Subject: Firewood rack with a roof for our garden range

Hello,

We sell garden goods by mail order. Customers who heat with wood keep asking for somewhere to stack it at home, so we want to add a free-standing metal firewood storage rack with a roof. We expect to sell 20,000 a year.

It should hold a cubic metre of split logs, cut to 25, 33 or 50 cm and weighing up to 650 kg. The logs must lie at least 40 mm above the ground, with air passing through the stack. Most racks will stand against a house wall, often below a window, on paving that is out by up to 5 mm. Rain must therefore run off away from the wall, and the roof should let daylight through. Owners won't want to drill the wall or the paving. Please keep the whole rack within 1.6 m long, 0.8 m deep and 2 m high.

It stays outside all year, from -20 °C to a roof at 60 °C in the sun. Allow for snow of 0.65 kN per square metre and gusts of 80 km/h. People will also lean on it: a half-full rack has to take a push of 200 N from any side at a height of 1.4 m.

We ship it flat, in a carton 1.6 m long and 0.55 m wide inside. The parts should weigh no more than 36 kg, so that two people can carry them. The same two people should be able to put the rack up with ordinary hand tools.

Could you let us have a design?

Kind regards

**Design reasoning**

### What the logs, the weather and the carton ask for

- **Logs:** 650 kg is 6.4 kN on the floor.
- **Snow:** 0.65 kN/m² on a roof of 1.04 m² is 0.68 kN.
- **Gust:** 80 km/h is 22.2 m/s, or 308 Pa. With a lift coefficient of 1.4, taken for an open canopy, the roof is pulled up at 431 Pa, 450 N in all.
- **Push:** 200 N loads one frame of two posts, so 100 N each. The posts are held stiffly at both ends and bend to about 100 N x 1.4 m / 2 = 70 N m.
- **Carton:** no piece may be longer than 1,600 mm or wider than 550 mm.

The layout is four posts at 1,400 x 585 mm centres, a floor of open rails, two upright bars at each end and a roof that falls to the front, away from the wall. Stacked up to the end rails, the room is 1,375 x 610 x 1,460 mm, or 1.22 m³. Logs of 25 and 50 cm fill only 500 mm of that depth, so they need this height: under end rails 120 mm lower they would come to 0.92 m³.

| Choice | Taken | Alternative | Why it loses |
|---|---|---|---|
| End frames | single tubes, bolted | welded frames | 610 mm wide; the carton is 550 |
| Posts | split at 1,050 mm | one piece | a rear post is 1,836 mm long |
| Floor | four rails, 195 mm apart | three, 292.5 mm apart | the clear gap is 267.5 mm, so a 25 cm log drops through |
| Roof sheet | three clear panels, 472.5 mm wide | two panels | about 710 mm wide |
| Tube | 25 mm square, 1.5 mm wall | 2 mm wall | 23.4 m of tube gains 7.8 kg; the rack reaches 41.1 kg |

### A floor that stands on feet

The worst case is a single row of 50 cm logs. It fills 1.00 m³, weighs 650 kg and bears on the two inner rails only, with 3.19 kN each when centred. Spanning freely between the ends, such a rail would bend to 548 N m and 553 MPa, beyond the 235 MPa yield of S235. So each rail gets three levelling feet at its quarter points. The spans drop to 344 mm and the stress to about 42 MPa at a foot's hole. The worst foot then carries about 0.91 kN. A single foot at the middle would carry 1.99 kN.

A row 30 mm off centre still misses the outer rails and loads one inner rail with (97.5 + 30) / 195 = 65%, or 425 kg. The stress there rises to about 55 MPa, and the worst foot takes 0.91 x 425 / 325 = 1.19 kN, or 121 kg, so the feet are rated at 150 kg.

Beside a weld nut, the bare rail wall is estimated to reach yield at 173 kg a rail. So a 3 mm seat plate, 40 mm long and as wide as the tube, is welded between each nut and its rail, along both long edges. It passes the foot's load to the tube's side walls. Half of 1.19 kN on an arm of about 8 mm is 4.8 N m, which bends the 29.5 mm of plate beside the hole (44 mm³) to about 110 MPa.

The feet are M8 studs in weld nuts. From level they go in by 7.5 mm, and out by 10 mm with more than 6 mm of thread still engaged.

At the ends, bars 220 mm apart leave gaps under 200 mm, so the shortest log can't slip out sideways. If a tenth of the stack's weight leans on one end, a bar takes a third of that and works at about 39 MPa.

### Corners and post joints made with one size of bolt

Every frame joint uses M6 x 40 bolts straight through the tube, 96 in all. The thin wall sets the tightening: 3 N m gives about 3 / (0.2 x 0.006) = 2.5 kN, and the wall is estimated to dent at about 3 kN.

Floor rails and end bars have welded end plates. End rails and top beams have plain ends and meet the posts through twelve like brackets, each an L with a diagonal strut. The bracket's bolts are 96 mm apart on the post and 55 mm on the rail, so 70 N m pulls on them with 0.73 and 1.3 kN. Where the outer floor rails meet the posts, the end plates' bolts are 47 mm apart and take 1.5 kN. The post works at about 92 MPa through its bolt holes.

At each post joint two channels clasp the lower post and form a socket. The upper post drops in until the tube ends meet. The ends carry the weight; the channels carry the bending.

The lower posts are all alike. Rear upper posts are 130 mm longer than front ones, which gives a slope of 12.5 degrees.

### A clear roof that may grow but not lift off

The panels are 6 mm twin-wall polycarbonate, held in grooves on all four sides with no screw through them. Over 40 K a panel grows 0.065 x 0.725 x 40 = 1.9 mm down the slope, and it has 2.2 mm of room. The joints between panels run down the slope, so rain crosses none of them. The low groove drains through three weep holes and two notches.

The two joining strips are also the rafters. A keel under each lies on both top beams, 599 mm apart. Snow bends a strip to 13.9 N m, or 32 MPa, and a beam to 51 MPa.

In a gust each strip end lifts with 75 N. Its tongue reaches 9.5 mm under the long profile's top flange, and the profile carries the lift to the corners. The moment is 75 N x 0.476 m = 36 N m. With a section modulus of about 390 mm³ at a notch and its screw hole (skew bending counted), that is 92 MPa against a yield of 170. A lip along the profile's bottom edge provides much of this stiffness.

Tied together at the corners only, a long profile would spring off the panels at an estimated pull of 20 to 80 N at its middle, and a hand or a gust could then free the roof. So an M5 screw through the profile's back holds each strip end, in a port extruded along the keel. The keels touch both backs; otherwise the screws would take up the panels' room to grow.

A welded roof frame would be 730 mm wide, so the four edges ship loose. Each mitred corner is clamped between a plastic cap and a steel connector. Four screws, one at each post top, hold the roof down with about 112 N each.

### How 20,000 a year are made

| Pieces | Material | Process | What it asks of the shape |
|---|---|---|---|
| Posts, rails, bars, beams | S235 tube | saw, drill in a jig (all but the end bars), powder coat | one section, square ends, holes on the flats |
| End, seat and sole plates | S235, 3 and 2 mm | blank, tumble, weld, coat with the tube | rounded corners; a vent and drain for each closed tube |
| Bracket angle | S235, 3 mm | progressive die | inside radius of one thickness |
| Bracket strut | S235 flat bar | mitre saw, weld | landings clear of the bolt heads and nuts |
| Splice channel | S235, 2 mm | progressive die, powder coat | inside 0.8 mm wider than the bare tube, for two coats |
| Roof profiles, joining strips | 6063-T6 | extrude, saw, drill, mill, powder coat, tap the strips' ports | even 1.5 mm walls, shallow grooves, a port with an open slot |
| Corner cap | ASA | injection mould with two slides | about 2 mm of wall, draft inside |
| Corner connector | DC01, 2 mm | progressive die, zinc plate | narrow enough for the space under the groove |

Bought in: panels cut to size, feet, weld nuts, bolts, screws, nuts, washers and printed labels.

### Putting it up

1. Screw the feet into the floor rails.
2. Bolt the inner rails between the lower end rails, then add the low brackets, the lower posts and the outer rails.
3. Add the splice channels, end bars, upper end rails and their brackets.
4. Drop in the upper posts and bolt them; add the last four brackets and the top beams.
5. Screw on the side profiles and close the low roof edge.
6. Slide in strips and panels from the high side, close that edge, then screw both edges to the strip ends.
7. Square the frame, tighten it, and turn the feet down to the ground.

### Check against the brief

| Target | Verdict |
|---|---|
| 1 m³ of logs, 25 to 50 cm | met: 1.375 x 0.5 x 1.46 = 1.00 m³ with 25 and 50 cm logs, which fill only 500 mm of the depth; 1.32 m³ with two rows of 33 cm logs |
| 650 kg | to be tested at 650 x 0.654 = 425 kg a rail, which a row of 50 cm logs off centre puts on one inner rail; by estimate the seat plates carry it at 110 MPa against a yield of 235; 650 kg of 25 cm logs, flush with the posts, puts about 190 kg on each inner rail, and 33 cm logs in two touching rows put about 210 kg there, so without the plates the wall would yield with every length |
| 40 mm off the ground, air through | met: 50 mm, or 45 mm over a 5 mm hump, open on all sides |
| Paving out by 5 mm | reach met by the feet: 7.5 mm in, 10 mm out; the posts don't adjust, so one over a dip hangs clear and the feet carry its load; whether the rail ends bear it, 344 mm beyond the last foot, is to be worked out |
| Rain away from the wall, daylight | met: the clear roof falls 12.5 degrees to the front |
| No drilling of wall or paving | met: weight alone holds it |
| 1.6 x 0.8 x 2 m | met: 1.44 x 0.725 x 1.865 m |
| -20 to 60 °C | met for growth, if fitted at about 20 °C; creep of the caps under their screws is to be tested |
| Snow 0.65 kN/m² | to be tested: the metal has margin, the thin panels are unproven |
| Gusts of 80 km/h | missed when empty: it tips at an estimated 11.4 m/s (41 km/h), so it needs the ballast below; ballast and roof fixing to be tested; missed too with one full-height row of 25 cm logs along one side: at a drag coefficient of 1.2, 308 x 1.2 x 2.0 x 0.78 = 580 N m against about 480 |
| Push of 200 N, half full | won't tip (1,050 N m against 280; about 480 with one row of 25 cm logs along one side); sway to be tested |
| Carton | met: longest piece 1,460 mm, widest 472.5 mm |
| 36 kg | met: about 33.3 kg |
| Hand tools, two people | met: spanners, a socket and a hex key; whether owners keep to 3 N m by feel is to be tested |

Weak spots, still open:

- Filled to the top with two rows of 33 cm logs, the rack holds about 860 kg, more than the 650 kg it is meant for. That puts about 280 kg on an inner rail, within the 425 kg still to be proven.
- Empty, the rack tips at a push of about 70 N across its depth. It needs a sheltered place or about 100 kg of logs. A printed label on each front post tells owners to lay 150 kg of paving slabs, bought locally, flat on the floor before the stack falls below a third (logs left along one side count for under half), and to take them out before refilling. That makes 183 kg in all, where the gust asks for 33.3 x (80 / 41)² = 127 kg. The label must also tell owners to stack two rows up together and take them down together. The buyer has yet to say whether owners can be asked for this; if not, ballast must be supplied outside the carton.
- In hard frost the panels keep only about 7 mm in the high groove. The snow and gust tests must use that grip; if a panel slips out, the groove must be deeper.

- The tubes are coated only outside, so they depend on their drains. That this keeps rust away for years isn't shown: it must be tested, or the tube made from galvanised strip.

Release waits for every test, sum and answer named above. The printed labels are left out of the model.

design.py (build123d, millimetres) builds the pieces and their assembly, and ends with product, the parts list, where each made piece names the folder of its shop programs.

FILE: design.py
"""Firewood rack: a bolted frame of square steel tube under a sloping clear roof."""
from math import atan2, cos, degrees, hypot, radians, sin, tan

from build123d import *


# Frame
TUBE, TUBE_R = 25, 2.5
WALL = 1.5  # bears a through bolt tightened to 3 N m
LENGTH, DEPTH = 1400, 585  # between post centres
FLOOR_TOP, SPLICE_Z, END_RAIL_Z = 50, 1050, 1510  # END_RAIL_Z: underside of the upper end rail
FRONT_TOP, RISE = 1708, 130  # the rear posts stand RISE higher
BEAM_DROP = 36  # post top to the underside of its beam
BAR_Y, INNER_RAIL_Y = 110, DEPTH / 6
BOLT_HOLE = 7  # clearance for M6

# Plates, brackets and splices
THICK, THIN = 3, 2  # strip gauges; each is bent at an inside radius of one thickness
PLATE_L, PLATE_R, PLATE_HOLES = 68, 2, (-23.5, 23.5)  # a ring spanner passes the tube's weld
SOLE, SOLE_R = 27, 1
SEAT_PLATE_L = 40  # passes a foot's load to the side walls of its rail
DRAIN = 6  # vents each welded tube and drains it at its lowest point
DRAIN_END = 15  # from a floor rail's ends
POST_LEG, RAIL_LEG, LEG_R = 135, 92, 10
POST_LEG_HOLES, RAIL_LEG_HOLES = (22, 118), (20, 75)  # from the bracket's corner
STRUT_FOOT, STRUT_ANGLE = 58, 60  # where and how the strut's outer face meets the rail leg
SPLICE_L, SPLICE_FLANGE, SPLICE_R, SPLICE_HOLES = 90, 10.5, 1.5, (13, 31)  # holes: each way from the joint
SPLICE_W = TUBE + 0.8 + 2 * THIN  # with room for two coats

# Roof
ROOF_D = 730  # along the slope
PROFILE_H, PROFILE_W, STRIP_W = 25, 12, 22
WEB, GROOVE, TIP_R = 1.5, 6.5, 0.5
LIP_W, KEEL_W, PORT_SLOT = 15, 8, 2.5  # the long profile's stiffening lip, the square foot of the strip's keel, and the slot of its screw port
LEAD_L, LEAD_H = 2, 1.2  # leads the panels into the long profile's groove
TONGUE_L, TONGUE_DROP, TONGUE_LEAD, NOTCH_PLAY = 11, 2, 3, 0.6  # a strip's end in its notch
TONGUE_SHORT = 1  # above the keel, the strip stops short of the long profile's back
PANEL_T, SKIN, RIB, FLUTES = 6, 0.4, 0.35, 79  # twin-wall sheet
PANEL_PLAY = (0.75, 1.1)  # room to grow at each edge, across and along the slope
MITRE_GAP = 1
GUTTER, WEEP = 1, 4  # the long groove's floor falls away under the panels' ends, to weep holes
SCREW_HOLE, SCREW_DROP, POST_SCREW_DROP = 5.8, 18.5, 6  # coarse clearance for M5; below profile top and post top
CORNER_DROP = 17  # corner screws below the profile top: a socket passes between groove and lip
CORNER_HOLES = (19, 35)  # from the roof's corner
CAP_LEG, CAP_T = 53, 2
CAP_DRAFT = 0.5
CONNECTOR_LEG, CONNECTOR_W, CONNECTOR_R = 43, 12, 2

# Bought parts
BOLT_D, BOLT_L, BOLT_AF, BOLT_HEAD = 6, 40, 10, 4
SCREW_D, SCREW_PITCH, SCREW_L, SCREW_HEAD_D, SCREW_HEAD = 5, 0.8, 16, 9.5, 2.75  # ISO 7380
WASHER_M6, WASHER_M5 = (6.4, 12, 1.6), (5.3, 10, 1)  # ISO 7089: bore, outside, thickness
NUT_AF, NUT_H = 10, 5.2  # ISO 4032
LOCK_AF, LOCK_HEX, LOCK_H = 8, 4.7, 6.2  # ISO 10511: stays on when the plastic cap creeps
FOOT_M, FOOT_PITCH, STUD_L, STUD_SUNK = 8, 1.25, 25, 6
PAD_D, PAD_H, PAD_RIBS, RIB_D = 23, 8, 12, 2
SEAT_AF, SEAT_H, SEAT_HOLE, SEAT_PILOT = 14, 6.5, 10.5, 0.9  # DIN 929 weld nut M8
POST_NUT_AF, POST_NUT_H, FLANGE_D, FLANGE_T = 8, 5, 11.8, 1  # DIN 6923 M5: its teeth hold it where no spanner gets in

# Sizes that follow
HALF, POST_X, POST_Y = TUBE / 2, LENGTH / 2, DEPTH / 2
RAIL_Z = FLOOR_TOP - HALF
BEAM_L, END_RAIL_L = LENGTH - TUBE, DEPTH - TUBE
FLOOR_RAIL_L, BAR_L = BEAM_L - 2 * THICK, END_RAIL_Z - FLOOR_TOP - 2 * THICK
LOWER_POST_L, FRONT_POST_L = SPLICE_Z - THIN, FRONT_TOP - SPLICE_Z
REAR_POST_L = FRONT_POST_L + RISE
FOOT_X = (-BEAM_L / 4, 0, BEAM_L / 4)
SEAT_Z = RAIL_Z - HALF - THICK - SEAT_H  # underside of the weld nuts
STRUT_L = (STRUT_FOOT - THICK) / cos(radians(STRUT_ANGLE))
SLOPE = degrees(atan2(RISE, DEPTH))
ROOF_W = LENGTH + TUBE + 2 * WEB
PANEL_PITCH = (ROOF_W - WEB) / 3
PANEL_W, PANEL_L = PANEL_PITCH - WEB - 2 * PANEL_PLAY[0], ROOF_D - 2 * WEB - 2 * PANEL_PLAY[1]
PANEL_X, STRIP_X = (-PANEL_PITCH, 0, PANEL_PITCH), (-PANEL_PITCH / 2, PANEL_PITCH / 2)
STRIP_L = ROOF_D - 2 * WEB  # the keel touches the backs of both long profiles
STRIP_H = (SCREW_DROP + (BEAM_DROP - TUBE - POST_SCREW_DROP + TUBE_R) * cos(radians(SLOPE))
           - (HALF - TUBE_R) * sin(radians(SLOPE)) - TUBE_R)  # down to the rounded edge of the top beams
PORT_Z = KEEL_W / 2 - STRIP_H  # axis of the strip's screw port
NOTCH_W, GROOVE_ROOT = STRIP_W + NOTCH_PLAY, WEB + TIP_R
GROOVE_H = GROOVE + 2 * WEB
SIDES = (-1, 1)
MIN_Z = (Align.CENTER, Align.CENTER, Align.MIN)
MAX_Z = (Align.CENTER, Align.CENTER, Align.MAX)


def place(at, z, x=None):
    return Plane(at, x_dir=x, z_dir=z).location


def both_ways(places, middle=0):
    return sorted(middle + side * p for side in SIDES for p in places)


def pairs(centre, middle):
    """The holes for two end plates that lie each side of a rail's middle."""
    return both_ways([centre + h for h in PLATE_HOLES], middle)


def upper_post_holes(length):
    return ([(BOLT_HOLE, "X", length - BEAM_DROP - h) for h in POST_LEG_HOLES]
            + [(BOLT_HOLE, "Y", z) for z in (*SPLICE_HOLES, *(END_RAIL_Z - SPLICE_Z - h for h in POST_LEG_HOLES))]
            + [(SCREW_HOLE, "X", length - POST_SCREW_DROP)])


def bracket_holes(length):
    return [(BOLT_HOLE, "Y", z) for h in RAIL_LEG_HOLES for z in (h, length - h)]


def edge_section(foot, floor):
    """An edge profile: the top flange and the back, its foot, then the groove's floor, given by its underside."""
    top = [(WEB, -WEB), (PROFILE_W, -WEB), (PROFILE_W, 0), (0, 0), (0, -PROFILE_H)]
    return top + foot + floor + [(y, z + WEB) for y, z in reversed(floor)]


# Cross holes of the tubes: diameter, axis, distance from the first end
LOWER_POST_HOLES = ([(BOLT_HOLE, "X", RAIL_Z + h - THIN) for h in PLATE_HOLES]
                    + [(BOLT_HOLE, "Y", FLOOR_TOP + h - THIN) for h in POST_LEG_HOLES]
                    + [(BOLT_HOLE, "Y", LOWER_POST_L - h) for h in SPLICE_HOLES])
FRONT_POST_HOLES, REAR_POST_HOLES = upper_post_holes(FRONT_POST_L), upper_post_holes(REAR_POST_L)
BEAM_HOLES = bracket_holes(BEAM_L)
UPPER_RAIL_HOLES = bracket_holes(END_RAIL_L) + [(BOLT_HOLE, "Y", z) for z in pairs(BAR_Y, END_RAIL_L / 2)]
LOWER_RAIL_HOLES = (UPPER_RAIL_HOLES + [(BOLT_HOLE, "X", z) for z in pairs(INNER_RAIL_Y, END_RAIL_L / 2)]
                    + [(DRAIN, "Y", z) for z in both_ways([BAR_Y], END_RAIL_L / 2)])  # the end bars drain through the rail
# Holes in a floor rail's bottom wall: diameter, distance from the first end
FLOOR_RAIL_HOLES = [(SEAT_HOLE, FLOOR_RAIL_L / 2 + x) for x in FOOT_X] + [(DRAIN, z) for z in (DRAIN_END, FLOOR_RAIL_L - DRAIN_END)]

# Roof profiles: sections, lengths over the mitres, and holes from the middle and the top
F_SECTION = edge_section([(WEB, -PROFILE_H)], [(WEB, -GROOVE_H), (PROFILE_W, -GROOVE_H)])
E_SECTION = edge_section([(LIP_W, -PROFILE_H), (LIP_W, WEB - PROFILE_H), (WEB, WEB - PROFILE_H)],
                         [(WEB, -GROOVE_H - GUTTER), (PROFILE_W, -GROOVE_H), (PROFILE_W + LEAD_L, -GROOVE_H - LEAD_H)])
H_HALF = [(STRIP_W / 2, 0), (STRIP_W / 2, -WEB), (WEB / 2, -WEB), (WEB / 2, WEB - GROOVE_H), (STRIP_W / 2, WEB - GROOVE_H),
          (STRIP_W / 2, -GROOVE_H), (WEB / 2, -GROOVE_H), (WEB / 2, KEEL_W - STRIP_H), (KEEL_W / 2, KEEL_W - STRIP_H), (KEEL_W / 2, -STRIP_H)]
H_SECTION = H_HALF + [(-u, v) for u, v in reversed(H_HALF)]
LONG_PROFILE_L, SIDE_PROFILE_L = ROOF_W - MITRE_GAP, ROOF_D - MITRE_GAP
POST_SCREWS = both_ways([hypot(DEPTH, RISE) / 2])
LONG_PROFILE_HOLES = [(x, -CORNER_DROP) for x in both_ways([ROOF_W / 2 - h for h in CORNER_HOLES])] + [(x, PORT_Z) for x in STRIP_X]
SIDE_PROFILE_HOLES = [(x, -CORNER_DROP) for x in both_ways([ROOF_D / 2 - h for h in CORNER_HOLES])] + [(x, -SCREW_DROP) for x in POST_SCREWS]
WEEP_HOLES = [(x, GROOVE_ROOT + WEEP / 2, -PROFILE_H) for x in PANEL_X]  # up through the lip and the groove's floor
CONNECTOR_HOLES = [h - WEB for h in CORNER_HOLES]
CAP_SCREWS = ([place((h, -CAP_T, -CORNER_DROP), (0, -1, 0)) for h in CORNER_HOLES]
              + [place((-CAP_T, h, -CORNER_DROP), (-1, 0, 0)) for h in CORNER_HOLES])


def crosswise(axis, z):
    return Pos(0, 0, z) * (Rot(Y=90) if axis == "X" else Rot(X=90))


def square_tube(length, holes=()):
    with BuildPart() as tube:
        with BuildSketch():
            RectangleRounded(TUBE, TUBE, TUBE_R)
            RectangleRounded(TUBE - 2 * WALL, TUBE - 2 * WALL, TUBE_R - WALL, mode=Mode.SUBTRACT)
        extrude(amount=length)
        for d, axis, z in holes:
            with Locations(crosswise(axis, z)):
                Hole(d / 2, TUBE)
    return tube.part


def make_lower_post():
    return square_tube(LOWER_POST_L, LOWER_POST_HOLES)


def make_front_post():
    return square_tube(FRONT_POST_L, FRONT_POST_HOLES)


def make_rear_post():
    return square_tube(REAR_POST_L, REAR_POST_HOLES)


def make_lower_end_rail():
    return square_tube(END_RAIL_L, LOWER_RAIL_HOLES)


def make_upper_end_rail():
    return square_tube(END_RAIL_L, UPPER_RAIL_HOLES)


def make_top_beam():
    return square_tube(BEAM_L, BEAM_HOLES)


def make_end_bar():
    return square_tube(BAR_L)


def make_floor_rail():
    with BuildPart() as rail:
        add(square_tube(FLOOR_RAIL_L))
        for d, z in FLOOR_RAIL_HOLES:
            with Locations(Pos(0, -HALF, z) * Rot(X=90)):
                Hole(d / 2, HALF)
    return rail.part


def make_end_plate():
    with BuildPart() as plate:
        with BuildSketch():
            RectangleRounded(TUBE, PLATE_L, PLATE_R)
            Circle(DRAIN / 2, mode=Mode.SUBTRACT)
            with Locations(*[(0, h) for h in PLATE_HOLES]):
                Circle(BOLT_HOLE / 2, mode=Mode.SUBTRACT)
        extrude(amount=THICK)
    return plate.part


def make_seat_plate():
    """Lies between a weld nut and its floor rail."""
    with BuildPart() as plate:
        with BuildSketch():
            RectangleRounded(SEAT_PLATE_L, TUBE, PLATE_R)
            Circle(SEAT_HOLE / 2, mode=Mode.SUBTRACT)
        extrude(amount=THICK)
    return plate.part


def make_sole_plate():
    with BuildPart() as plate:
        with BuildSketch() as outline:
            Rectangle(SOLE, SOLE)
            with Locations((SOLE / 2, 0)):  # drains the post sideways, under the floor rail
                Rectangle(SOLE, DRAIN, mode=Mode.SUBTRACT)
            fillet(outline.vertices(), SOLE_R)
        extrude(amount=THIN)
    return plate.part


def bent_angle(width, t, end_r, hole, y_leg, y_holes, z_leg, z_holes):
    """A strip bent to an L, its outer corner on the x axis."""
    with BuildPart() as angle:
        with BuildSketch(Plane.YZ) as section:
            Polygon((0, 0), (y_leg, 0), (y_leg, t), (t, t), (t, z_leg), (0, z_leg), align=None)
            fillet(section.vertices().sort_by_distance((t, t))[0], t)
            fillet(section.vertices().sort_by_distance((0, 0))[0], 2 * t)
        extrude(amount=width / 2, both=True)
        fillet(angle.edges().group_by(Axis.Y)[-1].filter_by(Axis.Z) + angle.edges().group_by(Axis.Z)[-1].filter_by(Axis.Y), end_r)
        with Locations(*[Pos(0, y, 0) for y in y_holes], *[Pos(0, 0, z) * Rot(X=-90) for z in z_holes]):
            Cylinder(hole / 2, t, align=MIN_Z, mode=Mode.SUBTRACT)
    return angle.part


def make_bracket_angle():
    return bent_angle(TUBE, THICK, LEG_R, BOLT_HOLE, RAIL_LEG, RAIL_LEG_HOLES, POST_LEG, POST_LEG_HOLES)


def make_bracket_strut():
    """Flat bar along y, its outer face on z = 0, mitred to lie on both legs."""
    slope = tan(radians(STRUT_ANGLE))
    with BuildPart() as strut:
        with BuildSketch(Plane.YZ):
            Polygon((0, 0), (-STRUT_L, 0), (THICK * slope - STRUT_L, -THICK), (-THICK / slope, -THICK), align=None)
        extrude(amount=HALF, both=True)
    return strut.part


def make_splice_channel():
    """Along x, the outside of its web on z = 0."""
    with BuildPart() as channel:
        with BuildSketch(Plane.YZ) as section:
            Rectangle(SPLICE_W, SPLICE_FLANGE, align=(Align.CENTER, Align.MIN))
            with Locations((0, THIN)):
                Rectangle(SPLICE_W - 2 * THIN, SPLICE_FLANGE, align=(Align.CENTER, Align.MIN), mode=Mode.SUBTRACT)
            fillet(section.vertices().group_by(Axis.Y)[1], THIN)
            fillet(section.vertices().group_by(Axis.Y)[0], 2 * THIN)
        extrude(amount=SPLICE_L / 2, both=True)
        fillet(channel.edges().group_by(Axis.Z)[-1].filter_by(Axis.Y), SPLICE_R)
        with Locations(*[(x, 0) for x in both_ways(SPLICE_HOLES)]):
            Hole(BOLT_HOLE / 2, THIN)
    return channel.part


def extrusion(outline, length):
    with BuildPart() as bar:
        with BuildSketch(Plane.YZ) as section:
            Polygon(*outline, align=None)
            fillet(section.vertices(), TIP_R)
        extrude(amount=length / 2, both=True)
    return bar.part


def roof_profile(section, length, holes):
    """Along x, top on z = 0, back on y = 0, the groove open toward +y."""
    with BuildPart() as profile:
        add(extrusion(section, length))
        for side in SIDES:
            split(bisect_by=Plane((side * length / 2, 0, 0), z_dir=(-side, -1, 0)))
        with Locations(*[Pos(x, 0, z) * Rot(X=90) for x, z in holes]):
            Hole(SCREW_HOLE / 2, WEB)
    return profile.part


def make_side_profile():
    return roof_profile(F_SECTION, SIDE_PROFILE_L, SIDE_PROFILE_HOLES)


def make_long_profile():
    """Spans the roof against the lift of the wind. The groove's floor is notched for the strips."""
    with BuildPart() as profile:
        add(roof_profile(E_SECTION, LONG_PROFILE_L, LONG_PROFILE_HOLES))
        with Locations(*[(x, GROOVE_ROOT, -GROOVE_H) for x in STRIP_X]):
            Box(NOTCH_W, LIP_W, GROOVE, align=(Align.CENTER, Align.MIN, Align.CENTER), mode=Mode.SUBTRACT)
        with Locations(*[place(at, (0, 0, -1)) for at in WEEP_HOLES]):
            Hole(WEEP / 2, PROFILE_H - WEB - GROOVE / 2)
    return profile.part


def make_joining_strip():
    """Along x, top on z = 0. Its keel lies on the top beams, and its tongues reach under the long profiles' top flanges.
    Screws in the keel's port tie the long profiles together."""
    with BuildPart() as strip:
        add(extrusion(H_SECTION, STRIP_L))
        with BuildSketch(Plane.YZ):
            with Locations((0, PORT_Z)):
                Circle(SCREW_D / 2)
                Rectangle(PORT_SLOT, KEEL_W, align=(Align.CENTER, Align.MAX))
        extrude(amount=STRIP_L, both=True, mode=Mode.SUBTRACT)
        with Locations(*[(side * STRIP_L / 2, 0) for side in SIDES]):
            Box(2 * TONGUE_L, STRIP_W, 2 * TONGUE_DROP, mode=Mode.SUBTRACT)
            Box(2 * TONGUE_SHORT, STRIP_W, 2 * (GROOVE_H + GUTTER + 2 * TIP_R), mode=Mode.SUBTRACT)  # clears the groove's root
        with BuildSketch() as plan:
            Rectangle(STRIP_L, STRIP_W)
            chamfer(plan.vertices(), TONGUE_LEAD)
        extrude(amount=-STRIP_H, mode=Mode.INTERSECT)
    return strip.part


def make_roof_panel():
    """Its flutes run down the slope."""
    pitch = (PANEL_W - RIB) / FLUTES
    with BuildPart() as panel:
        with BuildSketch(Plane.XZ):
            Rectangle(PANEL_W, PANEL_T)
            with GridLocations(pitch, 0, FLUTES, 1):
                Rectangle(pitch - RIB, PANEL_T - 2 * SKIN, mode=Mode.SUBTRACT)
        extrude(amount=PANEL_L / 2, both=True)
    return panel.part


def cap_hollow(reach):
    """The drafted room inside the corner cap."""
    with BuildPart() as hollow:
        with BuildSketch():
            Rectangle(reach, reach, align=Align.MIN)
        extrude(amount=-PROFILE_H, taper=-CAP_DRAFT)
        fillet(hollow.edges() - hollow.edges().group_by(Axis.Z)[0], TIP_R)
    return hollow.part


def make_corner_cap():
    """Covers a roof corner that lies at the origin; the roof is toward +x and +y."""
    with BuildPart() as cap:
        corner = (-CAP_T, -CAP_T, CAP_T)
        with Locations(corner):
            Box(CAP_LEG + CAP_T, CAP_LEG + CAP_T, PROFILE_H + CAP_T, align=(Align.MIN, Align.MIN, Align.MAX))
        fillet(cap.edges().sort_by_distance(corner)[:3], CAP_T + TIP_R)
        split(bisect_by=Plane((CAP_LEG, 0, 0), z_dir=(-1, -1, 0)))
        add(cap_hollow(2 * CAP_LEG), mode=Mode.SUBTRACT)
        with Locations(*CAP_SCREWS):
            Hole(SCREW_HOLE / 2, 2 * CAP_T)
    return cap.part


def make_corner_connector():
    return bent_angle(CONNECTOR_W, THIN, CONNECTOR_R, SCREW_HOLE, CONNECTOR_LEG, CONNECTOR_HOLES, CONNECTOR_LEG, CONNECTOR_HOLES)


def hexagon(across_flats, height):
    """A hexagon on z = 0 with its corners turned off at both ends."""
    r = across_flats / 2
    with BuildPart() as head:
        Cylinder(r / cos(radians(30)) + 0.01, height, align=MIN_Z)
        chamfer(head.edges().filter_by(GeomType.CIRCLE), 0.15 * r)
        with BuildSketch():
            RegularPolygon(r, 6, major_radius=False)
        extrude(amount=height, mode=Mode.INTERSECT)
    return head.part


def make_bolt():
    with BuildPart() as bolt:
        add(hexagon(BOLT_AF, BOLT_HEAD))
        Cylinder(BOLT_D / 2, BOLT_L, align=MAX_Z)
        chamfer(bolt.edges().sort_by(Axis.Z)[0], 0.6)
    return bolt.part


def make_screw():
    with BuildPart() as screw:
        Cylinder(SCREW_HEAD_D / 2, SCREW_HEAD, align=MIN_Z)
        fillet(screw.edges().sort_by(Axis.Z)[-1], SCREW_HEAD - 0.4)
        Cylinder(SCREW_D / 2, SCREW_L, align=MAX_Z)
        with BuildSketch(Plane.XY.offset(SCREW_HEAD)):
            RegularPolygon(1.5, 6, major_radius=False)  # for a 3 mm key
        extrude(amount=-2, mode=Mode.SUBTRACT)
    return screw.part


def make_washer(bore, outside, t):
    with BuildPart() as washer:
        Cylinder(outside / 2, t, align=MIN_Z)
        Hole(bore / 2)
    return washer.part


def make_nut():
    with BuildPart() as nut:
        add(hexagon(NUT_AF, NUT_H))
        Hole(BOLT_D / 2)
    return nut.part

def make_lock_nut():
    with BuildPart() as nut:
        add(hexagon(LOCK_AF, LOCK_HEX))
        with Locations((0, 0, LOCK_HEX)):
            Cone(0.47 * LOCK_AF, 0.4 * LOCK_AF, LOCK_H - LOCK_HEX, align=MIN_Z)
        Hole(SCREW_D / 2)
    return nut.part


def make_weld_nut():
    with BuildPart() as nut:
        add(hexagon(SEAT_AF, SEAT_H))
        Cylinder(SEAT_HOLE / 2 - 0.05, SEAT_H + SEAT_PILOT, align=MIN_Z)
        Hole(FOOT_M / 2)
    return nut.part


def make_flange_nut():  # its teeth left undrawn
    with BuildPart() as nut:
        add(hexagon(POST_NUT_AF, POST_NUT_H))
        Cylinder(FLANGE_D / 2, FLANGE_T, align=MIN_Z)
        Hole(SCREW_D / 2)
    return nut.part


def make_foot_pad():
    with BuildPart() as pad:
        with BuildSketch():
            Circle(PAD_D / 2)
            with PolarLocations(PAD_D / 2, PAD_RIBS):
                Circle(RIB_D / 2)
        extrude(amount=PAD_H)
        with Locations((0, 0, PAD_H)):
            Hole(FOOT_M / 2, STUD_SUNK)
    return pad.part


def make_foot_stud():
    with BuildPart() as stud:
        with Locations((0, 0, PAD_H - STUD_SUNK)):
            Cylinder(FOOT_M / 2, STUD_SUNK + STUD_L, align=MIN_Z)
        chamfer(stud.edges().sort_by(Axis.Z)[-1], 0.6 * FOOT_PITCH)
    return stud.part


if __name__ == "__main__":
    UP, DOWN, ALONG, ACROSS = Vector(0, 0, 1), Vector(0, 0, -1), Vector(1, 0, 0), Vector(0, 1, 0)
    corners = [(sx, sy) for sy in SIDES for sx in SIDES]  # front left, front right, rear left, rear right
    tops = {-1: FRONT_TOP, 1: FRONT_TOP + RISE}
    rail_ys = (-INNER_RAIL_Y, INNER_RAIL_Y, -POST_Y, POST_Y)
    feet = [(x, y) for y in rail_ys for x in FOOT_X]
    bars = [(sx * POST_X, sy * BAR_Y) for sx, sy in corners]

    # The drilled tubes
    lower_posts = [Pos(sx * POST_X, sy * POST_Y, THIN) for sx, sy in corners]
    front_posts, rear_posts = ([Pos(sx * POST_X, sy * POST_Y, SPLICE_Z) for sx in SIDES] for sy in SIDES)
    lower_rails, upper_rails = ([Pos(sx * POST_X, END_RAIL_L / 2, z) * Rot(X=90) for sx in SIDES] for z in (RAIL_Z, END_RAIL_Z + HALF))
    beams = [place((-BEAM_L / 2, sy * POST_Y, tops[sy] - BEAM_DROP + HALF), ALONG, ACROSS) for sy in SIDES]

    # End plates, z toward their tube: ears sideways on the inner rails, upright on the outer ones
    rail_plates = [place((sx * BEAM_L / 2, y, RAIL_Z), -sx * ALONG, UP if abs(y) < POST_Y else ACROSS) for y in rail_ys for sx in SIDES]
    bar_plates = [place((x, y, z), way, ALONG) for x, y in bars for z, way in ((FLOOR_TOP, UP), (END_RAIL_Z, DOWN))]
    # Brackets, y along the rail and z along the post
    low_brackets = [place((sx * POST_X, sy * END_RAIL_L / 2, FLOOR_TOP), UP, -sy * ALONG) for sx, sy in corners]
    high_brackets = [place((sx * POST_X, sy * END_RAIL_L / 2, END_RAIL_Z), DOWN, sy * ALONG) for sx, sy in corners]
    beam_brackets = [place((sx * BEAM_L / 2, sy * POST_Y, tops[sy] - BEAM_DROP), DOWN, -sx * ACROSS) for sx, sy in corners]
    brackets = low_brackets + high_brackets + beam_brackets
    # Splice channels, z toward the post: the four outer ones, then the four inner ones
    channels = [place((sx * POST_X, sy * (POST_Y + s * (HALF + THIN)), SPLICE_Z), -s * sy * ACROSS, UP) for s in (1, -1) for sx, sy in corners]

    # The roof: z = 0 is the top of the profiles, y runs up the slope.
    # The rear profile and its caps hang down like the front ones, so that their screws meet the side profiles
    roof = Pos(0, 0, FRONT_TOP - POST_SCREW_DROP + RISE / 2) * Rot(X=SLOPE) * Pos(0, 0, SCREW_DROP)
    side_profiles = [roof * Pos(sx * ROOF_W / 2, 0) * Rot(Z=sx * 90) for sx in SIDES]
    long_profiles = [roof * Pos(0, sy * ROOF_D / 2) * Rot(Z=90 + sy * 90) for sy in SIDES]
    caps = [roof * Pos(sx * ROOF_W / 2, sy * ROOF_D / 2) * Rot(Z=turn) for (sx, sy), turn in zip(corners, (0, 90, 270, 180))]
    # The panels lie on the lower flanges of profiles and strips, and against the back of the low profile
    panel_y, panel_z = -PANEL_PLAY[1], PANEL_T / 2 - WEB - GROOVE

    def axis_of(p):
        return Plane(p).z_dir

    def through_plates(plates, head_on_plate=False):
        return [p * (Pos(0, h, THICK) if head_on_plate else Pos(0, h, -TUBE) * Rot(X=180)) for p in plates for h in PLATE_HOLES]

    def through_posts(places):
        return [b * Pos(0, -TUBE, h) * Rot(X=90) for b in places for h in POST_LEG_HOLES]

    def through_rails(places, head_on_bracket=False):
        return [b * (Pos(0, h, THICK) if head_on_bracket else Pos(0, h, -TUBE) * Rot(X=180)) for b in places for h in RAIL_LEG_HOLES]

    def through_splices(side):
        return [c * Pos(side * h, 0, 0) * Rot(X=180) for c in channels[:4] for h in SPLICE_HOLES]

    # Fasteners by stage: the length that they clamp, and their places on the work, z toward the head.
    grip, splice_grip = TUBE + THICK, TUBE + 2 * THIN
    bolt_stages = {
        "inner rails": (grip, through_plates(rail_plates[:4])),
        "low brackets": (grip, through_rails(low_brackets, head_on_bracket=True)),
        "lower posts": (grip, through_posts(low_brackets)),
        "outer rails": (grip, through_plates(rail_plates[4:])),
        "lower splices": (splice_grip, through_splices(-1)),
        "bar feet": (grip, through_plates(bar_plates[::2], head_on_plate=True)),
        "bar heads": (grip, through_plates(bar_plates[1::2])),
        "high brackets": (grip, through_rails(high_brackets)),
        "upper splices": (splice_grip, through_splices(1)),
        "upper posts": (grip, through_posts(high_brackets)),
        "beam brackets": (grip, through_posts(beam_brackets)),
        "beams": (grip, through_rails(beam_brackets)),
    }
    nut_on_tube = ("low brackets", "bar feet")  # their washers lie under the nuts, where the thin wall needs them

    def through_caps(places, sideways):
        return [c * s for c in places for s in CAP_SCREWS if (abs(axis_of(c * s).X) > 0.5) == sideways]

    corner_grip = CAP_T + WEB + THIN
    screw_stages = {
        "front edge": (corner_grip, through_caps(caps[:2], False)),
        "front sides": (corner_grip, through_caps(caps[:2], True)),
        "rear edge": (corner_grip, through_caps(caps[2:], False)),
        "rear sides": (corner_grip, through_caps(caps[2:], True)),
        "post tops": (WEB + WALL, [p * Pos(x, 0, -SCREW_DROP) * Rot(X=90) for p in side_profiles for x in POST_SCREWS]),
        "strip ends": (WEB, [p * Pos(x, 0, PORT_Z) * Rot(X=90) for p in long_profiles for x in STRIP_X]),  # into the strips' ports
    }
    bolts, screws = ([(stage, g, p) for stage, (g, places) in stages.items() for p in places] for stages in (bolt_stages, screw_stages))
    corner_screws, post_screws, washer_t = screws[:-8], screws[-8:-4], WASHER_M6[2]

    def copies(piece, places):
        return [p * piece for p in places]

    assembly = Compound(children=[
        *copies(make_lower_post(), lower_posts),  # Lower post
        *copies(make_sole_plate(), [Pos(sx * POST_X, sy * POST_Y) * Rot(Z=90 + sx * 90) for sx, sy in corners]),  # Sole plate
        *copies(make_front_post(), front_posts),  # Front post
        *copies(make_rear_post(), rear_posts),  # Rear post
        *copies(make_floor_rail(), [place((-FLOOR_RAIL_L / 2, y, RAIL_Z), ALONG, ACROSS) for y in rail_ys]),  # Floor rail
        *copies(make_end_bar(), [Pos(x, y, FLOOR_TOP + THICK) for x, y in bars]),  # End bar
        *copies(make_end_plate(), rail_plates + bar_plates),  # End plate
        *copies(make_lower_end_rail(), lower_rails),  # Lower end rail
        *copies(make_upper_end_rail(), upper_rails),  # Upper end rail
        *copies(make_top_beam(), beams),  # Top beam
        *copies(make_bracket_angle(), brackets),  # Bracket angle
        *copies(make_bracket_strut(), [b * Pos(0, STRUT_FOOT, THICK) * Rot(X=-STRUT_ANGLE) for b in brackets]),  # Bracket strut
        *copies(make_splice_channel(), channels),  # Splice channel
        *copies(make_side_profile(), side_profiles),  # Side profile
        *copies(make_long_profile(), long_profiles),  # Long profile
        *copies(make_roof_panel(), [roof * Pos(x, panel_y, panel_z) for x in PANEL_X]),  # Roof panel
        *copies(make_joining_strip(), [roof * Pos(x, 0) * Rot(Z=90) for x in STRIP_X]),  # Joining strip
        *copies(make_corner_cap(), caps),  # Corner cap
        *copies(make_corner_connector(), [c * place((WEB, WEB, -CORNER_DROP), ACROSS, UP) for c in caps]),  # Corner connector
        *copies(make_seat_plate(), [Pos(x, y, RAIL_Z - HALF - THICK) for x, y in feet]),  # Seat plate
        *copies(make_weld_nut(), [Pos(x, y, SEAT_Z) for x, y in feet]),  # Weld nut
        *copies(make_foot_pad(), [Pos(x, y) for x, y in feet]),  # Foot pad
        *copies(make_foot_stud(), [Pos(x, y) for x, y in feet]),  # Foot stud
        *copies(make_washer(*WASHER_M6), [p * Pos(Z=-g - washer_t if stage in nut_on_tube else 0) for stage, g, p in bolts]),  # Frame washer
        *copies(make_bolt(), [p * Pos(Z=0 if stage in nut_on_tube else washer_t) for stage, _, p in bolts]),  # Frame bolt
        *copies(make_nut(), [p * Pos(Z=-g - NUT_H - (washer_t if stage in nut_on_tube else 0)) for stage, g, p in bolts]),  # Frame nut
        *copies(make_washer(*WASHER_M5), [p for _, _, p in screws]),  # Roof washer
        *copies(make_screw(), [p * Pos(Z=WASHER_M5[2]) for _, _, p in screws]),  # Roof screw
        *copies(make_lock_nut(), [p * Pos(Z=-g) * Rot(X=180) for _, g, p in corner_screws]),  # Roof nut
        *copies(make_flange_nut(), [p * Pos(Z=-g) * Rot(X=180) for _, g, p in post_screws]),  # Post nut
    ])

    def named(piece, *numbers):
        return [f"{piece}-{n}" for n in numbers]

    def put(names, way, travel=60):
        return {"put": names, "from": list(way), "travel": travel}

    def fasten(stage):
        """Washers, bolts and nuts of a stage. Inside a bracket's triangle they come in from the side."""
        kind, head, sets = ("Frame", "bolt", bolts) if stage in bolt_stages else ("Roof", "screw", screws)
        ways, steps = {}, []
        for n, (its_stage, _, p) in enumerate(sets, 1):
            if its_stage == stage:
                ways.setdefault(tuple(round(c, 4) + 0 for c in axis_of(p)), []).append(n)
        aside = {"low brackets": ALONG, "lower posts": ALONG, "high brackets": ALONG, "upper posts": ALONG,
                 "beam brackets": ACROSS, "beams": ACROSS}.get(stage)
        shank = (head, BOLT_L + 1 if kind == "Frame" else SCREW_L + 1)
        moves = [shank, ("washer", -12), ("nut", -11)] if stage in nut_on_tube else [("washer", 2), shank, ("nut", -11)]
        for way, numbers in ways.items():
            for part, move in moves[:2] if stage in ("post tops", "strip ends") else moves:
                names, first = named(f"{kind} {part}", *numbers), Vector(way) * move
                if aside and part == (head if stage in nut_on_tube else "nut"):
                    steps.append({"put": names, "path": [list(first), list(aside * 40)]})
                else:
                    steps.append(put(names, first.normalized(), abs(move) + 10))
        return steps

    def built(name, first, *others):
        """What is built aside on one piece. Welded ones are coated after the welds, before the feet go in."""
        return {"group": name, "steps": [{"put": [first]}, *others]}

    def close_edge(edge, sy):
        """A long profile gets its two corners on the ground, and is then pushed on to the roof."""
        numbers, outward = (2 + sy, 3 + sy), sy * Plane(roof).y_dir
        return [built(f"{edge} edge", f"Long profile-{(3 + sy) // 2}", put(named("Corner cap", *numbers), axis_of(roof)),
                      put(named("Corner connector", *numbers), -outward), *fasten(f"{edge} edge")),
                put([f"@{edge} edge"], outward), *fasten(f"{edge} sides")]

    four, twelve = range(1, 5), range(1, 13)
    order = [
        *[{"group": f"foot {n}", "steps": [{"put": [f"Foot pad-{n}", f"Foot stud-{n}"]}]} for n in twelve],
        *[built(f"rail {n}", f"Floor rail-{n}", put([f"End plate-{2 * n - 1}"], -ALONG), put([f"End plate-{2 * n}"], ALONG),
                put([f"Seat plate-{3 * n - k}" for k in range(3)], DOWN),
                put([f"Weld nut-{3 * n - k}" for k in range(3)], DOWN), put([f"@foot {3 * n - k}" for k in range(3)], DOWN)) for n in four],
        *[built(f"bar {n}", f"End bar-{n}", put([f"End plate-{2 * n + 7}"], DOWN), put([f"End plate-{2 * n + 8}"], UP)) for n in four],
        *[built(f"post {n}", f"Lower post-{n}", put([f"Sole plate-{n}"], DOWN)) for n in four],
        *[built(f"bracket {n}", f"Bracket angle-{n}", put([f"Bracket strut-{n}"], axis_of(b), POST_LEG)) for n, b in enumerate(brackets, 1)],
        {"put": ["Lower end rail-1"]}, put(["@rail 1", "@rail 2"], ALONG), put(["Lower end rail-2"], ALONG), *fasten("inner rails"),
        put([f"@bracket {n}" for n in four], UP), *fasten("low brackets"),
        put(["@post 1", "@post 2"], -ACROSS), put(["@post 3", "@post 4"], ACROSS), *fasten("lower posts"),
        put(["@rail 3"], -ACROSS), put(["@rail 4"], ACROSS), *fasten("outer rails"),
        put(named("Splice channel", 1, 2, 7, 8), -ACROSS), put(named("Splice channel", 3, 4, 5, 6), ACROSS), *fasten("lower splices"),
        put([f"@bar {n}" for n in four], UP), *fasten("bar feet"),
        put(named("Upper end rail", 1, 2), UP), *fasten("bar heads"),
        put([f"@bracket {n + 4}" for n in four], DOWN), *fasten("high brackets"),
        put(named("Front post", 1, 2) + named("Rear post", 1, 2), UP, 400), *fasten("upper splices"), *fasten("upper posts"),
        put(["@bracket 9", "@bracket 11"], ALONG), put(["@bracket 10", "@bracket 12"], -ALONG), *fasten("beam brackets"),
        put(named("Top beam", 1, 2), UP), *fasten("beams"),
        put(["Side profile-1"], -ALONG), put(["Side profile-2"], ALONG), *fasten("post tops"),
        *[{"put": [f"Post nut-{n}"], "path": [list(-HALF * axis_of(p)), list(40 * UP)]} for n, (_, _, p) in enumerate(post_screws, 1)],
        *close_edge("front", -1),
        *[put([name], Plane(roof).y_dir, ROOF_D + 20) for name in named("Joining strip", 1, 2) + named("Roof panel", 1, 2, 3)],
        *close_edge("rear", 1),
        *fasten("strip ends"),
    ]

    def made(material, finish, *names):
        return {name: {"folder": name.lower().replace(" ", "_"), "material": material, "finish": finish} for name in names}

    def thread(male, z0, z1, d=FOOT_M, pitch=FOOT_PITCH):
        return [{"male": male, "d": d, "pitch": pitch, "from": [0, 0, z0], "to": [0, 0, z1]}]

    paint = "light grey paint"  # polyester powder coat
    foot = f"levelling foot, fixed ribbed base M{FOOT_M} x {STUD_L}, base {PAD_D + RIB_D}, 150 kg"
    foot_in = (SEAT_Z - PAD_H) / FOOT_PITCH * 360  # until the pad meets its nut
    foot_out = (SEAT_Z - PAD_H - STUD_L - 0.5) / FOOT_PITCH * 360  # until the stud leaves its nut
    rafters = ["Side profile-1", "Joining strip-1", "Joining strip-2", "Side profile-2"]
    product = {
        "name": "Firewood rack with roof",
        "yearly": 20000,
        "pieces": {
            **made("mild steel S235", paint, "Lower post", "Front post", "Rear post", "Floor rail", "End bar", "Lower end rail", "Upper end rail",
                   "Top beam", "End plate", "Seat plate", "Sole plate", "Bracket angle", "Bracket strut", "Splice channel"),
            **made("aluminium 6063-T6", paint, "Side profile", "Long profile"),
            "Joining strip": {"folder": "joining_strip", "material": "aluminium 6063-T6", "finish": paint,
                              "threads": [{"male": False, "d": SCREW_D, "pitch": SCREW_PITCH, "from": [side * STRIP_L / 2, 0, PORT_Z],
                                           "to": [side * (STRIP_L / 2 - SCREW_L), 0, PORT_Z]} for side in SIDES]},
            **made("ASA", "light grey plastic", "Corner cap"),
            **made("steel DC01", "zinc steel", "Corner connector"),
            "Roof panel": {"bought": f"twin-wall polycarbonate glazing sheet {PANEL_T} mm, 1.3 kg/m2, UV-protected, cut to {PANEL_W:.1f} x {PANEL_L:.1f}",
                           "material": "PC", "finish": "clear", "grams": 455},
            "Weld nut": {"bought": f"hexagon weld nut M{FOOT_M}, DIN 929", "material": "steel", "finish": paint, "grams": 6,
                         "threads": thread(False, 0, SEAT_H + SEAT_PILOT)},
            "Post nut": {"bought": f"serrated flange nut M{SCREW_D}, class 8, zinc plated, DIN 6923", "material": "steel, class 8", "finish": "zinc steel",
                         "grams": 2.1, "threads": thread(False, 0, POST_NUT_H, SCREW_D, SCREW_PITCH)},
            "Foot pad": {"bought": foot, "material": "pa6", "finish": "black plastic", "grams": 4},
            "Foot stud": {"bought": foot, "material": "zinc steel", "finish": "zinc steel", "grams": 11, "threads": thread(True, PAD_H, PAD_H + STUD_L)},
            "Frame bolt": {"bought": f"ISO4017 M{BOLT_D}x{BOLT_L}"},
            "Frame washer": {"bought": f"ISO7089 M{BOLT_D}"},
            "Frame nut": {"bought": f"ISO4032 M{BOLT_D}"},
            "Roof screw": {"bought": f"ISO7380 M{SCREW_D}x{SCREW_L}", "finish": "zinc steel"},
            "Roof washer": {"bought": f"ISO7089 M{SCREW_D}"},
            "Roof nut": {"bought": f"ISO10511 M{SCREW_D}"},
        },
        "bodies": {"frame": [], **{f"foot {n}": [f"Foot pad-{n}", f"Foot stud-{n}"] for n in twelve}},
        "joins": [  # welds are MIG, their beads left undrawn
            *[[f"End plate-{2 * n - k}", f"Floor rail-{n}", "weld"] for n in four for k in (0, 1)],
            *[[f"End plate-{2 * n + 8 - k}", f"End bar-{n}", "weld"] for n in four for k in (0, 1)],
            *[[f"Seat plate-{n}", f"Floor rail-{(n + 2) // 3}", "weld"] for n in twelve],  # along both long edges
            *[[f"Weld nut-{n}", f"Seat plate-{n}", "weld"] for n in twelve],
            *[[f"Sole plate-{n}", f"Lower post-{n}", "weld"] for n in four],  # front and back only, clear of the drain and the rail's end plate
            *[[f"Bracket strut-{n}", f"Bracket angle-{n}", "weld"] for n in twelve],
            *[[strip, beam, "rests"] for strip in named("Joining strip", 1, 2) for beam in named("Top beam", 1, 2)],
            *[[f"Roof panel-{n}", bearer, "rests"] for n in (1, 2, 3) for bearer in rafters[n - 1:n + 1] + named("Long profile", 1, 2)],
        ],
        "joints": [{"name": f"level {n}", "type": "screw", "on": "frame", "moves": f"foot {n}", "at": [x, y, 0], "axis": list(UP),
                    "pitch": FOOT_PITCH, "range": [foot_out, foot_in], "comes_out": True} for n, (x, y) in enumerate(feet, 1)],
        "stops": [{"joint": f"level {n}", "at": foot_in, "between": [f"Foot pad-{n}", f"Weld nut-{n}"]} for n in twelve],
        "order": order,
        "show": [{"move": {f"level {n}": turn for n in twelve}, "seconds": t} for turn, t in ((foot_in, 2.5), (-720, 3), (0, 0.5))],
        "carries": [{"on": named("Floor rail", *four), "newtons": 7100},
                    {"on": named("Roof panel", 1, 2, 3), "newtons": 780}],
        "spec": {"size": [1440, 725, 1865], "grams": 33300,
                 "loads": [{"on": "Front post-1", "newtons": 250, "way": list(ALONG), "at": [-POST_X, -POST_Y, 1400]}]},  # a hand's push, with logs on the floor
    }
